We sell foot-care tools to home users, many of them older, with thick or ingrown toenails. We want a hand-held pair of toenail nippers for this range.

1. Volume: 200,000 a year.
2. Cost: no more than €3.50 each at the factory gate, tooling apart.
3. Cutting: thick nail resists with about 55 N per millimetre of edge. A 5 mm bite with the front of the edges must need no more than 120 N of hand force.
4. Reach: keen edges at least 14 mm long. The shut points must be no more than 1.5 mm wide together, to get under the corner of an ingrown nail.
5. Fit of the edges: no more than 0.05 mm of light between them when shut.
6. Abuse: a 200 N squeeze on the empty, shut jaws must leave no lasting damage.
7. Return: the jaws must reopen by themselves after each bite, to at least 7.5 mm at the points. The handles must then span no more than 95 mm.
8. Feel: the user chooses, without tools, between a light return (at most 4 N at mid-handle to shut the empty jaws) and a firm one (at least 5 N).
9. Life: 20,000 strokes.
10. Storage: shut, the nippers go into our existing pouch, 145 × 70 × 18 mm inside. The return must not force them open there.
11. Mass: no more than 75 g.
12. Cleaning: wiped with alcohol and rinsed under the tap, with no pockets that hold water. No autoclaving.

## Design

**What the hand has to deliver**

A 5 mm bite through thick nail takes 5 × 55 = 275 N. With the points 28.6 mm from the pivot, that bite is centred at 26.1 mm. At the 120 N limit the hand must therefore pull at least 275 × 26.1 / 120 = 60 mm from the pivot. Mid-grip lies at 67 mm, which brings the force down to 107 N.

The worst load on the joint is the 200 N squeeze on shut jaws, which I take at 70 mm, a little beyond mid-grip. If the heel of the jaws takes it all, 11.85 mm from the pivot, the jaw force is 200 × 70 / 11.85 = 1,180 N. The pivot carries the sum, 1,380 N.

**One pivot, crossed levers**

A compound linkage would lower the hand force further, but it adds pivots to pay for and to clean. A single pivot stays under the limit by lever ratio, so two crossed levers on one rivet win.

The edges butt on one plane through the pivot. Blades that pass like scissors would need room beyond the cut, which the corner of an ingrown nail doesn't offer.

All-steel handles are out on mass. A comfortable handle of about 60 × 15 × 18 mm in solid steel weighs 126 g, and there are two. I use slim steel tangs inside hollow plastic grips.

**A return that disappears in the pouch**

Fixed springs between the handles are the usual cheap answer. But 7.5 mm at the points is an opening of 15°, which puts the grips about 82 mm across, and the pouch is 70 mm wide. A latch would hold them shut, at the cost of another piece.

Instead, each grip carries a wire hairpin that swings forward to push on the opposite shank, or back into a channel in its own grip. One raised spring gives the light return and two give the firm one. With both folded, nothing pushes the jaws open.

The springs cross when both are raised. The inner one is 3.8 mm wide over its narrow part and passes through the other's loop, which is at least 4.0 mm wide inside. That leaves 0.1 mm a side, so the bending tolerance has yet to be worked out.

**Forged levers, thin points**

The levers are 420 stainless, hardened to about 50 HRC. Carbon steel is cheaper, but its honed edges can't keep a plating, and they get wet.

Cutting each lever from plate would start with 99 × 28 × 6.5 mm, or 140 g, and turn over three quarters of it into chips. At 200,000 a year and this cost limit, drop forging pays. It asks for a flat parting, draft and round corners, which suits the D-shaped shank. The head, lap, inner face and jaw are then milled and ground.

Each head is 6.5 mm thick and lapped to half. A plate of 9 mm radius turns in a 9.6 mm recess. The foot of that recess is rounded to 0.6 mm, and the straight shoulder at the haunch to 0.5 mm, because it is in tension.

The shank is 5.2 × 6.5 mm with a round back, and its section modulus is about 20 mm³. At 200 N, 53 mm from the hand, it sees 200 × 53 / 20 = 530 MPa.

A hollow of 32 mm radius in the front face and a back of 41 mm radius run together at the point, which is 0.6 mm wide and, once bevelled, about 0.4 mm thick. The edges have a 30° honed facet and a 0.08 mm land, so that play in the joint doesn't slide one edge past the other.

The outer flank bulges at 28 mm radius, which makes each jaw 2.6 mm broad only 3 mm behind the point. A flatter flank, of 50 mm radius, would leave 2.1 mm there. A full 5 mm bite through thick nail would then put about 1,370 MPa on the outer corner, against a fatigue limit of about 940, and a hard point that snaps can hit an eye or stay in the toe. Bevel included, the bulge raises the section modulus 2 mm behind the point from 0.124 to 0.236 mm³, or 1.9 times, and doubles it at 3 to 4 mm. That brings the estimate down to 1,370 / 1.9 = 720 MPa.

**The heel of the jaws**

Between the keen edge and a small notch lies a pad 1.7 mm long. It takes most of a hard squeeze off the edges. The front jaw's notch is drilled through. The rear jaw's notch ends in a ball 0.6 mm under the lap, which leaves the root behind it whole; that root is the most stressed place in the levers under the 200 N squeeze.

**A rivet with no shoulder**

A screw needs a thread and can work loose. I use a headed 304 rivet, flush on both faces. Its 4.97 mm journal runs in the front lever's 5 mm bore, and its tail is rolled down into the rear lever. With no shoulder, the rolling draws the plates together. Shear is 1,380 N / 19.4 mm² = 71 MPa.

**Grips that hold tang, spring and no water**

Both grips come from one mould, since each is symmetrical about its middle plane. The material is polypropylene. ABS can craze in alcohol when it is stressed, and a press fit stresses it for good.

The socket is 0.15 mm under the tang, and three saw teeth on the tang resist pull-off. Behind the socket the grip is cored out by the spring's channel, which saves mass and leaves the pockets open to drain. Slides form the socket and the hinge holes.

**Wire that bends but doesn't set**

Both springs are 1.2 mm hard-drawn 1.4310 (AISI 301/302) stainless wire, formed as straights and arcs. Outward stubs sit in the grip's cross holes. A raised spring's legs lie on a rounded crest of the channel floor, which stops the hinge, so the legs must bend. I estimate 1,070 MPa in the wide spring with the jaws shut, against a wire strength of 1,900 MPa.

**Assembly, with the edges last**

1. Oil the laps, cross the levers and insert the rivet from the front.
2. Roll the tail down until the plates touch, dress it flush and work the joint in.
3. Clamp the pair shut. Grind both hollows in one pass and hone both facets together, so the scatter of two separate levers doesn't show at the edges. Passivate and oil.
4. Drive each grip onto its tang, up to its stop.
5. Pinch the springs and slide their stubs down the grooves into the holes, the narrow one left and the wide one right.
6. Try the cut and the return, then fold the springs.

**Check against the brief**

1. Volume: forging, moulding, heading and wire forming all suit 200,000 a year. Not shown for the grinding and honing in pairs, whose cycle times must be worked out.
2. Cost: not costed, so €3.50 isn't shown until each piece and step is priced. Forging, one grip mould and a rivet serve it.
3. Cutting force: 107 N by lever ratio, or about 114 N with both springs raised, before joint friction. That is too near 120 N to call met: it must be measured on thick nail, and the shanks lengthened if it is over.
4. Edges and points: 15.9 mm keen (at least 14), points 1.2 mm together (at most 1.5). Met.
5. Light between the edges: to be tested on honed pairs.
6. Squeeze of 200 N: I estimate 1,130 MPa at the rear jaw's root, against a yield of 1,400. To be tested. It is above the fatigue limit of about 940, so this is an occasional load.
7. Return: the wide spring should open the jaws 17°, or 2 × 28.6 × sin 8.5° = 8.5 mm, and so should both together. To be tested. The inner spring alone reaches only about 7 mm: missed. A longer one would strike the wide spring's nose, so the wide one is the light setting. The user can still raise the inner one alone, so before release its legs must be bent further toward the opposite shank, until it too opens the jaws 7.5 mm. The further they reach, the further that shank pushes them aside as the jaws shut, so a bend has to be worked out from which they can still give way without setting. The model below still lacks it. The span is 86 mm at the 18° drawn, of 95 allowed. Met.
8. Feel: about 3.2 N with one spring and 6.5 N with two. To be tested.
9. Life: to be tested. The wide spring is stressed too highly for 100,000 full strokes, which would matter to a professional.
10. Pouch: 129 × 60 × 15.6 mm shut, inside 145 × 70 × 18, with no spring force once both are folded. Met.
11. Mass: 67 g of 75. Met.
12. Cleaning: the materials suit it and the pockets are open. Drying is to be tested.

Weak spots still open:
- The jaws broaden quickly behind the points, so they may slip less easily under an ingrown corner. If a trial shows that, the flank must be slimmed and its stress worked out again.
- The points are for nails only. On anything harder they can still snap. The pack must warn of it, and the buyer must say whether a warning is enough.
- The grip wall is uneven, from about 2 mm at the mouth to nearly 6 mm over the socket, so sink marks are possible. The thick part must be cored, or the buyer asked to allow them.
- The tightest spring bends have inside radii under one wire diameter, so the wire must be bought to a wrap test.

design.py (build123d, millimetres) builds the pieces and their assembly, and ends with product, the parts list, where each made piece names the folder of its shop programs. Its other words: bodies: what moves as one, the first standing still; joins: how the copies of a body hold; joints: a tree, each at 0 in the pose drawn; after: joints that move first; holds_by: the pair that keeps a setting, or hand, or load; flexible: thin and springy; stops: copies that meet at the end of a range; order: each copy with the way it comes from, and how far; show: about six seconds of the product at work; stands: false if it is held, hung or bolted down; set: formed after fitting; bends: pressed aside as the other moves; yearly: how many are made in a year; spec: the ratings, loads, sizes and flows of such a product.

FILE: design.py
"""Toenail nipper: two forged levers on a flush rivet, two moulded grips, two fold-away wire springs."""
from math import asin, cos, degrees, radians, sin, tan

from build123d import *


# Levers: rivet at the origin, y toward the points, +z the front; jaws shut on x = 0.
THICK = 6.5
LAP_GAP = 0.01  # the rivet draws the plates together on this film of oil
PLATE_R, LAP_R, LAP_BAND = 9, 9.6, 14.7  # each plate turns in the other lever's lap
LAP_ROOT_R = 0.6  # rounds the foot of the lap's shoulders, in the gap beside the other plate
HAUNCH_R = 0.5  # rounds the foot of the straight shoulder at the haunch
ROOT_X, ROOT_Y = 6.2, 9  # where a jaw leaves the head
SPUR_X, SPUR_Y = 7.4, -12
TIP_Y, TIP_WIDTH, FLANK_R = 28.6, 0.6, 28  # the flank bulges, to make the jaw broad just behind its slender point
HOLLOW_R, HOLLOW_Y, HOLLOW_DEPTH = 32, 21.5, 1.8
BACK_R = 41
WEDGE, EDGE_LAND, FACET = 30, 0.08, 0.75  # the honed facet: its angle, the land that it leaves (wider than the joint's play lets the edges step), and its width
THROAT_R, THROAT_ANGLE, THROAT_SUNK = 3, 70, 0.02  # the bevel is hollow behind the facet, and sunk under it to clear the stone
RUN_OUT_Y, HEEL_Y = 10.5, 12.7  # the throat ends, and the keen edge; the pad between it and the notch takes a hard squeeze
RELIEF_D, RELIEF_AT = 2.6, (0.7, 9.9)  # the notch at the front jaw's heel, which clears the rear jaw's root
SCOOP_D, SCOOP_AT, SCOOP_SUNK = 3, (1.1, 9.8), 0.6  # the rear jaw's notch ends in a ball this far under the lap, and leaves the root whole
CORNER_R = 1.6  # the cutter's radius in the inside corners
SHANK_AT, SHANK_ANGLE = (1.4, -9), 13.5
SHANK_LENGTH, SHANK_WIDTH, SHANK_R = 23.5, 5.2, 3.6
BLEND_R, BLEND_AT, SPUR = 3, 8, 0.1  # the round back runs out toward the spur
TANG_LENGTH, TANG_R, TANG_LEAD = 40, 2.2, 0.6  # its end is rounded and chamfered to enter the socket
TEETH, TEETH_FROM, TOOTH_PITCH, TOOTH_FACE = 3, 4.5, 3.5, 0.7  # saw teeth on the tang's inner face
TOOTH_PROUD, TOOTH_ROOT = 0.1, 0.5  # crests over that face and roots under it; the tang runs on at the roots' level

# Rivet
HEAD_D, HEAD_LAND = 6.2, 0.2
BORE, RIVET_PLAY = 5, 0.03
SWELL_FROM = -1  # rolling the tail down swells the shank as far as this, in the rear lever only

# Grip: x along the tang from the mouth, z outward from the tang's inner face.
GRIP_ROWS = [  # x, half thickness, z of the belly, of the parting line and of the back
    (0.8, 5.4, -2.3, 2.4, 8),
    (4, 5.7, -2.4, 2.6, 8.6),
    (8, 6.2, -2.6, 2.8, 9.5),
    (12, 6.7, -3.6, 3, 10.3),
    (16, 7.2, -5.8, 3.1, 11),
    (20, 7.5, -8.1, 3.1, 11.6),
    (24, 7.7, -8.4, 3, 12.1),
    (28, 7.8, -7.5, 2.8, 12.5),
    (32, 7.8, -8.1, 2.5, 12.7),
    (36, 7.8, -9.1, 2.1, 12.8),
    (40, 7.8, -10.1, 1.6, 12.7),
    (44, 7.8, -11.1, 1, 12.4),
    (48, 7.8, -12.1, 0.3, 11.9),
    (52, 7.8, -13.1, -0.4, 11.2),
    (56, 7.8, -14.1, -1.2, 10.2),
    (60, 7.7, -14.8, -2, 8.9),
    (64, 7.1, -14.2, -2.8, 7.3),
    (67, 5.5, -11.7, -3.3, 4.9),
    (68.4, 3.3, -8.2, -3.6, 1.4),
    (68.8, 1, -5, -3.7, -2.2),
]
GRIP_FULLNESS, GRIP_DRAFT = 2.8, 2  # a fullness of 2 is an ellipse
MOUTH_TILT = 5
THUMB_AT, THUMB_R, THUMB_SLOPE = (12, 9.4), 40, 10.5  # the floor of the thumb's dish on the back
GRIP_FIT = 0.15  # the socket is this much under the tang
HINGE_X, HINGE_Z = 21.2, -3.8
HINGE_D = 1.7
STUB_BORE, STUB_BORE_TO = 1.3, 6  # the holes step down to the wire
GROOVE_WIDTH, GROOVE_DEPTH = 3, 0.7  # leads a stub to its hole, and clears the wire's elbow
NUB, NUB_R, NUB_FROM_HINGE, NUB_ANGLE = 0.25, 1, 4, 12.5  # the legs click past one nub when raised and one when folded
CHANNEL_WIDTH, CHANNEL_DRAFT = 6.8, 1  # the width at the hinge
CHANNEL_END = 64  # runs on far enough to core out the butt
BACK_WALL, FLOOR_R = 3.5, 1
RAMP = [(3, -3), (9, -2.4)]  # the channel's shallow start; late in the stroke the legs land on the belly ahead of it, which shares their bend
FULCRUM_X, FULCRUM_R = 14.5, 24  # the raised spring's legs roll on a crest that starts at the socket's end
SOCKET_LENGTH, SOCKET_LEAD = 17.5, 20  # the lead-in is in degrees
CRADLE_WIDTH, CRADLE_WIDER = 3, 0.3  # the second is its radius over the tang's
RIBS = [  # from x, to x, width, z of the crest
    (SOCKET_LENGTH, TANG_LENGTH + 1, CRADLE_WIDTH, SHANK_WIDTH - 1),  # cradles the tang's back
    (TANG_LENGTH, TANG_LENGTH + 2, CRADLE_WIDTH + 0.4, 2),  # stops the tang, and lets rinse water past
    (51.5, 53.5, 2 * CHANNEL_WIDTH, -8.5),  # ties the walls and stops the folded spring
]

# Springs: from the middle of the nose along one leg to its stub. Raised together they cross, the inner one through the other's loop.
WIRE = 1.2
SPLAY = 0.3
ELBOW_R, STUB = 1.5, 1.5
LEG = [  # bend angle, its radius, the straight after it, the turn before the next bend
    (90 - SPLAY, 2.6, 4, -90),
    (39, 3, 8.5, 180),
    (31.5, 22, 12, 90),
    (90, ELBOW_R, STUB, 0),
]
INNER_LEG = [  # narrow as far as the bow, then stepped out to the cheeks
    (90, 1.3, 4.2, -90),
    (36, 3, 8.5, 180),
    (30, 25, 1.2, 90),
    (20, 3, 3.3, 180),
    (20, 3, 4, 180),
    (90, ELBOW_R, STUB, 0),
]

OPEN, WIDE = 18, 92  # the jaws as the spring opens them, and with heel against haunch
SPREAD = 25  # opened this much further, a spring can swing
FOLDED, FOLD_STOP = 150, 157
PIVOT_HEIGHT = 97

SHANK = Pos(*SHANK_AT) * Rot(0, 0, SHANK_ANGLE - 90)  # x down the shank, y across it
MOUTH = SHANK * Pos(SHANK_LENGTH, 0) * Rot(-90, 0, 0)
HINGE = Pos(HINGE_X, 0, HINGE_Z)
HOLLOW_Z = THICK / 2 - HOLLOW_DEPTH + HOLLOW_R
LEVER_END = SHANK_LENGTH + TANG_LENGTH
TEETH_END = SHANK_LENGTH + TEETH_FROM + (TEETH + 1) * TOOTH_PITCH
SINK = HEAD_D + 2 * HEAD_LAND


def on_shank(along, across):
    return (SHANK * Pos(along, across)).position


def lever_outline(edge=0):
    """The front lever seen from the front: jaw on the left, shank on the right. edge: the x of the cutting edge."""
    side = lambda y: ROOT_X + (SPUR_X - ROOT_X) * (ROOT_Y - y) / (ROOT_Y - SPUR_Y)
    crests = [SHANK_LENGTH + TEETH_FROM + k * TOOTH_PITCH for k in range(1, TEETH + 1)]
    teeth = [p for at in crests for p in (on_shank(at - TOOTH_FACE, TOOTH_ROOT), on_shank(at, -TOOTH_PROUD))]
    end = [on_shank(LEVER_END, TOOTH_ROOT), on_shank(LEVER_END, SHANK_WIDTH + SPUR)]
    with BuildSketch() as outline:
        Polygon((ROOT_X, ROOT_Y), (-ROOT_X, ROOT_Y), (-SPUR_X, SPUR_Y), (SPUR_X, SPUR_Y), align=None)
        Circle(PLATE_R, mode=Mode.INTERSECT)
        with BuildLine():
            Polyline((-ROOT_X, ROOT_Y), (-side(0), 0), (edge, 0), (edge, TIP_Y), (-TIP_WIDTH, TIP_Y))
            RadiusArc((-ROOT_X, ROOT_Y), (-TIP_WIDTH, TIP_Y), FLANK_R)
        make_face()
        spur = Axis(end[1], on_shank(1, 0) - on_shank(0, 0)).intersect(Axis((side(0), 0, 0), (SPUR_X - side(0), SPUR_Y, 0)))
        Polygon((side(0), 0), on_shank(-PLATE_R / 2, 0), on_shank(SHANK_LENGTH + TEETH_FROM, 0), *teeth, on_shank(TEETH_END, TOOTH_ROOT), *end, spur, align=None)
        for corners, radius in (([(0, PLATE_R), SHANK_AT, *teeth[::2]], CORNER_R), (end, TANG_R)):
            fillet([outline.vertices().sort_by_distance(p)[0] for p in corners], radius)
    return outline.sketch


def shank_rounding():
    """What the forging dies take off the back of shank and tang."""
    with BuildPart() as corners:
        with BuildSketch(Plane.YZ) as profile:
            Rectangle(BLEND_R + SHANK_R, 2 * THICK, align=(Align.MAX, Align.CENTER))
            with Locations((-BLEND_R - SHANK_R, 0)):
                Circle(SHANK_R, mode=Mode.SUBTRACT)
        section = Plane.YZ * profile.sketch_local
        revolve(section.faces(), Axis.Z, -90)
        extrude(section, LEVER_END, dir=(1, 0, 0))
    return SHANK * Pos(BLEND_AT, SHANK_WIDTH + BLEND_R) * corners.part


def behind_edge(across, depth):
    """The x and z of a point in the jaw's section, where the hollow is deepest."""
    return Vector(-across, HOLLOW_Z - HOLLOW_R - depth)


def on_facet(across):
    return behind_edge(across, EDGE_LAND + across * tan(radians(WEDGE)))


def throat_centre():
    return on_facet(FACET) + Vector(THROAT_R - THROAT_SUNK, 0).rotate(Axis.Z, WEDGE - 90)


def jaw_bevel():
    """What is taken off behind the edge, about the hollow's axis: the throat, run out at the heel, and the facet."""
    axis = Axis((0, HOLLOW_Y, HOLLOW_Z), (1, 0, 0))
    corner = throat_centre() + (-THROAT_R * tan(radians(THROAT_ANGLE / 2)), THROAT_R)
    far = corner - Vector(2 * THICK, 0).rotate(Axis.Z, THROAT_ANGLE)
    with BuildPart() as throat:
        with BuildSketch(Plane.XZ.offset(-HOLLOW_Y)):
            Polygon(corner, far, (THICK, far.Y), (THICK, corner.Y), align=None)
        revolve(throat.pending_faces.pop().rotate(axis, -45), axis, 75)
        split(bisect_by=Plane.XZ.offset(-RUN_OUT_Y), keep=Keep.BOTTOM)
        fillet(throat.edges().sort_by_distance((corner.X, RUN_OUT_Y, THICK / 2))[:3], THROAT_R)
    with BuildPart() as facet:
        with BuildSketch(Plane.XZ.offset(-HOLLOW_Y)):
            Polygon(on_facet(-FACET), on_facet(FACET), behind_edge(FACET, THROAT_R), behind_edge(-FACET, THROAT_R), align=None)
        revolve(facet.pending_faces.pop().rotate(axis, -degrees(asin((HOLLOW_Y - HEEL_Y) / HOLLOW_R))), axis, 45)
    return [throat.part, facet.part]


def lever_lap():
    """The room for the other lever's plate, as cut from the front lever's back."""
    with BuildPart() as disc:
        Cylinder(LAP_R, THICK)
        fillet(disc.edges().sort_by(Axis.Z)[-1], LAP_ROOT_R)
    with BuildPart() as lap:
        Box(2 * LAP_R + 2, LAP_BAND, THICK)
        fillet(lap.edges().group_by(Axis.Z)[-1].sort_by(Axis.Y)[0], HAUNCH_R)  # the haunch's side is in tension; the jaw's stays square, as the opening stop
        add(disc)
    return Pos(0, 0, (LAP_GAP - THICK) / 2) * lap.part


def heel_scoop():
    """The rear jaw's notch, cut from the lap's side."""
    with BuildPart() as scoop:
        with BuildSketch(Plane.XZ):
            SlotOverall(THICK, SCOOP_D, rotation=90)
            split(bisect_by=Plane.YZ)
        revolve(axis=Axis.Z)
    return Pos(*SCOOP_AT, THICK / 2 - SCOOP_SUNK) * scoop.part


def make_lever(front):
    """front: the lever whose plate lies in front; the other has its jaw on the right and its lap on the edge side."""
    face = 1 if front else -1
    outline, rounding, bevel, lap, scoop = lever_outline(), shank_rounding(), jaw_bevel(), lever_lap(), heel_scoop()
    with BuildPart() as lever:
        extrude(outline, THICK / 2, both=True)
        chamfer(lever.edges().filter_by(Plane.XY).filter_by(lambda e: e.center().Y < on_shank(TEETH_END, 0).Y and e.length < TANG_LENGTH), TANG_LEAD)
        add(rounding, mode=Mode.SUBTRACT)
        if front:
            with Locations(RELIEF_AT):
                Hole(RELIEF_D / 2)
        else:
            add(scoop, mode=Mode.SUBTRACT)
        with BuildSketch(Plane.YZ):
            with Locations((ROOT_Y, -THICK / 2)):
                Rectangle(TIP_Y, THICK, align=Align.MIN)
            with Locations((ROOT_Y, BACK_R - THICK / 2)):
                Circle(BACK_R, mode=Mode.SUBTRACT)
            with Locations((HOLLOW_Y, HOLLOW_Z)):
                Circle(HOLLOW_R)
        extrude(amount=SPUR_X, both=True, mode=Mode.SUBTRACT)
        add(bevel, mode=Mode.SUBTRACT)
        add(lap if front else lap.mirror(Plane.XY), mode=Mode.SUBTRACT)
        with Locations(Plane((0, 0, face * THICK / 2), z_dir=(0, 0, face))):
            CounterSinkHole(BORE / 2, SINK / 2, counter_sink_angle=90)
    return lever.part if front else lever.part.mirror(Plane.YZ)


def make_front_lever():
    return make_lever(True)


def make_rear_lever():
    return make_lever(False)


def rivet_profile(tail):
    """Radius and height from the head down; tail: the points of the far end."""
    journal, top = (BORE - RIVET_PLAY) / 2, THICK / 2
    rim = top - HEAD_LAND
    return [(0, top), (HEAD_D / 2, top), (HEAD_D / 2, rim), (journal, rim - HEAD_D / 2 + journal), *tail]


def make_rivet():
    """As set: the ground shank is a journal for the front lever, and the tail fills the rear one."""
    bore, sink, back = BORE / 2, SINK / 2, -THICK / 2
    with BuildPart() as rivet:
        with BuildSketch(Plane.XZ):
            Polygon(*rivet_profile([(bore - RIVET_PLAY / 2, SWELL_FROM), (bore, SWELL_FROM), (bore, back + sink - bore), (sink, back), (0, back)]), align=None)
        revolve(axis=Axis.Z)
    return rivet.part


def grip_section(x, half, belly, parting, back):
    """Two full arches that meet at the parting line, each leaning in by the draft."""
    lean, power = tan(radians(GRIP_DRAFT)), 2 / GRIP_FULLNESS
    tilt = MOUTH_TILT * max(0, min(1, 1.5 - x / 4))  # fades out behind the mouth
    with BuildSketch(Pos(x, 0) * Rot(0, tilt, 0) * Plane.YZ.location) as section:
        with BuildLine():
            for rise in (back - parting, belly - parting):
                turns = [radians(a) for a in (0, 12, 35, 62)]
                side = [((half - lean * abs(rise) * sin(t) ** power) * cos(t) ** power, parting + rise * sin(t) ** power) for t in turns]
                way = 1 if rise > 0 else -1
                Spline(*side, (0, parting + rise), *[(-y, z) for y, z in side[::-1]], tangents=[(-lean, way), (-lean, -way)])
        make_face()
    return section.sketch.face()


def grip_body():
    rim, half, belly, parting, back = GRIP_ROWS[0]
    insets = [(rim * (1 - sin(radians(a))), rim * (1 - cos(radians(a)))) for a in (90, 45, 0)]
    with BuildPart() as body:
        loft([grip_section(*row) for row in GRIP_ROWS])
        loft([grip_section(x, half - inset, belly + inset, parting, back - inset) for x, inset in insets])
        with Locations(Pos(THUMB_AT[0], 0, THUMB_AT[1]) * Rot(0, -THUMB_SLOPE, 0) * Pos(0, 0, THUMB_R) * Rot(0, -90, 90)):
            Sphere(THUMB_R, mode=Mode.SUBTRACT)
    return body.part


def grip_channel():
    """The room for the spring: shallow under the socket, deep and ribbed behind it."""
    low, high, slope = -20, 12, tan(radians(CHANNEL_DRAFT))
    floor = [(x, back - BACK_WALL) for x, *_, back in GRIP_ROWS if SOCKET_LENGTH - 4 < x < CHANNEL_END + 3]
    width = CHANNEL_WIDTH + 2 * (HINGE_Z - low) * slope
    fulcrum = (FULCRUM_X, HINGE_Z + WIRE / 2)
    with BuildPart() as channel:
        with BuildSketch(Plane.XY.offset(low)):
            SlotOverall(2 * CHANNEL_END, width)
        extrude(amount=high - low, taper=CHANNEL_DRAFT)
        with BuildSketch(Plane.XZ) as side:
            with BuildLine():
                Spline(*floor)
                Polyline(floor[-1], (floor[-1][0], low), (floor[0][0], low), floor[0])
            make_face()
            Polygon((0, high), (0, low), (SOCKET_LENGTH + low * slope, low), (SOCKET_LENGTH + high * slope, high), align=None, mode=Mode.SUBTRACT)
            Polygon((0, low), (HINGE_X, low), (HINGE_X, fulcrum[1]), fulcrum, *RAMP[::-1], align=None)
            fillet(side.vertices().sort_by_distance(fulcrum)[0], FULCRUM_R)
        extrude(amount=width, both=True, mode=Mode.INTERSECT)
        fillet([e for e in channel.faces().filter_by(GeomType.EXTRUSION).edges() if e.center().X > SOCKET_LENGTH + 1], FLOOR_R)
        for start, end, across, crest in RIBS:
            with BuildSketch(Plane.XY.offset(crest)):
                with Locations(((start + end) / 2, 0)):
                    Rectangle(end - start, across)
            extrude(amount=high - crest, taper=-CHANNEL_DRAFT, mode=Mode.SUBTRACT)
        with BuildSketch(Plane.YZ.offset(SOCKET_LENGTH + 0.1)):
            with Locations((0, SHANK_WIDTH - SHANK_R - CRADLE_WIDER)):
                Circle(SHANK_R + CRADLE_WIDER)
            Rectangle(CHANNEL_WIDTH - 2, 2 * high, mode=Mode.INTERSECT)
        extrude(amount=TANG_LENGTH - SOCKET_LENGTH - 0.2)
        for way in (1, -1):
            cheek = Plane(HINGE * Pos(0, way * CHANNEL_WIDTH / 2) * Rot(way * (CHANNEL_DRAFT - 90), 0, 0))  # z into the wall; way * y toward the belly
            with BuildSketch(cheek.offset(-GROOVE_DEPTH)):
                SlotCenterPoint((0, way * THICK), (0, 0), GROOVE_WIDTH + 2 * GROOVE_DEPTH)
            extrude(amount=2 * GROOVE_DEPTH, taper=45)
            with Locations([cheek * Rot(0, 0, -way * a) * Pos(-NUB_FROM_HINGE, 0, NUB_R - NUB) for a in (NUB_ANGLE, FOLDED - NUB_ANGLE)]):
                Sphere(NUB_R, mode=Mode.SUBTRACT)
    return channel.part


def grip_socket():
    """A D like the tang's, with a lead-in at the mouth."""
    with BuildPart() as socket:
        with BuildSketch(Plane.YZ.offset(1)):
            with Locations((0, SHANK_WIDTH - SHANK_R)):
                Circle(SHANK_R - GRIP_FIT / 2)
                Rectangle(THICK, SHANK_R, align=(Align.CENTER, Align.MAX))
            with Locations((0, GRIP_FIT / 2)):
                Rectangle(THICK - GRIP_FIT, THICK, align=(Align.CENTER, Align.MIN), mode=Mode.INTERSECT)
        extrude(amount=SOCKET_LENGTH)
        extrude(socket.faces().sort_by(Axis.X)[0], 2, taper=-SOCKET_LEAD)
    return socket.part


def hinge_hole():
    with BuildPart() as hole:
        for d, start in ((STUB_BORE, 0), (HINGE_D, STUB_BORE_TO)):
            with BuildSketch(Plane.XZ.offset(start)):
                with Locations((HINGE_X, HINGE_Z)):
                    Circle(d / 2)
            extrude(amount=CHANNEL_WIDTH)
    return hole.part


def make_grip():
    body, channel, socket, hole = grip_body(), grip_channel(), grip_socket(), hinge_hole()
    with BuildPart() as grip:
        add(body)
        add([channel, socket, hole, hole.mirror(Plane.XZ)], mode=Mode.SUBTRACT)
    return grip.part


def spring_leg(bends):
    """The centre line of one leg, with its stub on the y axis, as it stands when raised."""
    at, edges = Plane((0, 0, 0), x_dir=(0, 1, 0), z_dir=(0, 0, -1)).location, []
    for angle, radius, straight, turn in bends:
        edges.append(at * JernArc((0, 0), (1, 0), radius, angle).edge())
        at *= Pos(0, radius) * Rot(0, 0, angle) * Pos(0, -radius)
        edges.append(at * Edge.make_line((0, 0), (straight, 0)))
        at *= Pos(straight, 0) * Rot(turn, 0, 0)
    knee, bow = bends[1][0], bends[2][0]
    return Rot(0, knee - bow, 0) * Pos(-at.position.X, 0, -at.position.Z) * Wire(edges)


def make_spring(bends=LEG):
    leg = spring_leg(bends)
    with BuildPart() as spring:
        with BuildSketch(Plane(leg @ 0, z_dir=leg % 0)):
            Circle(WIRE / 2)
        sweep(path=leg)
        mirror(about=Plane.XZ)
    return spring.part


def make_inner_spring():
    return make_spring(INNER_LEG)


HEAD = Pos(0, 0, PIVOT_HEIGHT) * Rot(90, 0, 0)
FRONT, REAR = HEAD * Rot(0, 0, OPEN / 2), HEAD * Rot(0, 0, -OPEN / 2)
RIGHT_GRIP, LEFT_GRIP = FRONT * MOUTH, REAR * Rot(0, 180, 0) * MOUTH

if __name__ == "__main__":
    grip = make_grip()
    assembly = Compound(children=[
        REAR * make_rear_lever(),  # Rear lever-1
        FRONT * make_front_lever(),  # Front lever-1
        REAR * make_rivet(),  # Rivet-1
        RIGHT_GRIP * grip,  # Grip-1
        LEFT_GRIP * grip,  # Grip-2
        RIGHT_GRIP * HINGE * make_spring(),  # Spring-1
        LEFT_GRIP * HINGE * Rot(0, -FOLDED, 0) * make_inner_spring(),  # Inner spring-1
    ])

product = {
    "name": "Toenail nipper",
    "yearly": 200000,
    "pieces": {
        "Front lever": {"folder": "front_lever", "material": "stainless steel 420", "finish": "polished stainless steel"},
        "Rear lever": {"folder": "rear_lever", "material": "stainless steel 420", "finish": "polished stainless steel"},
        "Rivet": {"folder": "rivet", "material": "stainless steel 304", "finish": "polished stainless steel", "set": True},
        "Grip": {"folder": "grip", "material": "PP", "finish": "black plastic"},
        "Spring": {"folder": "spring", "material": "stainless spring steel 301", "finish": "stainless steel", "flexible": True},
        "Inner spring": {"folder": "inner_spring", "material": "stainless spring steel 301", "finish": "stainless steel", "flexible": True},
    },
    "bodies": {
        "rear lever": ["Rear lever-1", "Rivet-1", "Grip-2"],
        "front lever": ["Front lever-1", "Grip-1"],
        "right spring": ["Spring-1"],
        "left spring": ["Inner spring-1"],
    },
    "joins": [["Rivet-1", "Rear lever-1", "stake"], ["Grip-1", "Front lever-1", "press"], ["Grip-2", "Rear lever-1", "press"]],
    "joints": [
        # A raised spring opens the jaws to 0; the hand shuts them
        {"name": "jaws", "type": "hinge", "on": "rear lever", "moves": "front lever", "at": HEAD.position, "axis": [0, -1, 0], "range": [-OPEN, WIDE - OPEN], "holds_by": "hand"},
        # The legs' spread presses them on the cheeks and holds them behind the nubs. Either spring works alone, or both together.
        {"name": "right fold", "type": "hinge", "on": "front lever", "moves": "right spring", "at": (RIGHT_GRIP * HINGE).position, "axis": [0, -1, 0], "range": [0, FOLD_STOP],
         "after": {"jaws": SPREAD}, "holds_by": ["Spring-1", "Grip-1"]},
        {"name": "left fold", "type": "hinge", "on": "rear lever", "moves": "left spring", "at": (LEFT_GRIP * HINGE).position, "axis": [0, 1, 0], "range": [-FOLDED, FOLD_STOP - FOLDED],
         "after": {"jaws": SPREAD}, "holds_by": ["Inner spring-1", "Grip-2"]},
    ],

    "stops": [
        {"joint": "jaws", "at": -OPEN, "between": ["Front lever-1", "Rear lever-1"]},
        {"joint": "jaws", "at": WIDE - OPEN, "between": ["Front lever-1", "Rear lever-1"]},
        {"joint": "right fold", "at": 0, "between": ["Spring-1", "Grip-1"]},
        {"joint": "right fold", "at": FOLD_STOP, "between": ["Spring-1", "Grip-1"]},
        {"joint": "left fold", "at": -FOLDED, "between": ["Inner spring-1", "Grip-2"]},
        {"joint": "left fold", "at": FOLD_STOP - FOLDED, "between": ["Inner spring-1", "Grip-2"]},
    ],
    "bends": [["Spring-1", "Rear lever-1"], ["Inner spring-1", "Front lever-1"]],  # each nose slides up the other shank as its legs bend

    "order": [
        {"put": ["Rear lever-1"]},
        {"put": ["Front lever-1"], "from": [0, -1, 0], "travel": 10},
        # The tail is rolled down on an orbital riveter until the plates touch, and dressed flush; the joint is worked in with oil to a drag of 10 to 20 N mm
        {"put": ["Rivet-1"], "from": [0, -1, 0], "travel": 10},
        # The riveted pair is clamped shut: one wheel grinds both hollows and one V stone hones both facets, so that the lands lie level; then it is passivated and oiled
        {"put": ["Grip-1"], "from": RIGHT_GRIP.x_axis.direction, "travel": TANG_LENGTH + 5},
        {"put": ["Grip-2"], "from": LEFT_GRIP.x_axis.direction, "travel": TANG_LENGTH + 5},
        {"put": ["Inner spring-1"], "from": -LEFT_GRIP.z_axis.direction, "travel": 10},  # each spring is pinched until its stubs pass the cheeks
        {"put": ["Spring-1"], "from": [0, 0, -1], "travel": 18},
    ],
    "show": [
        {"move": {"jaws": -OPEN}, "seconds": 0.7}, {"move": {"jaws": 0}, "seconds": 0.5},
        {"move": {"jaws": SPREAD}, "seconds": 0.6}, {"move": {"left fold": -FOLDED}, "seconds": 1.2},
        {"move": {"jaws": -OPEN}, "seconds": 1.2}, {"move": {"jaws": 0}, "seconds": 0.5},
        {"move": {"jaws": -OPEN}, "seconds": 0.7}, {"move": {"jaws": 0}, "seconds": 0.5},
    ],
    "stands": False,
    "spec": {"size": [None, 16, 125], "grams": 67, "drop_mm": 1500, "loads": [{"joint": "jaws", "newtons": 200}]},
}
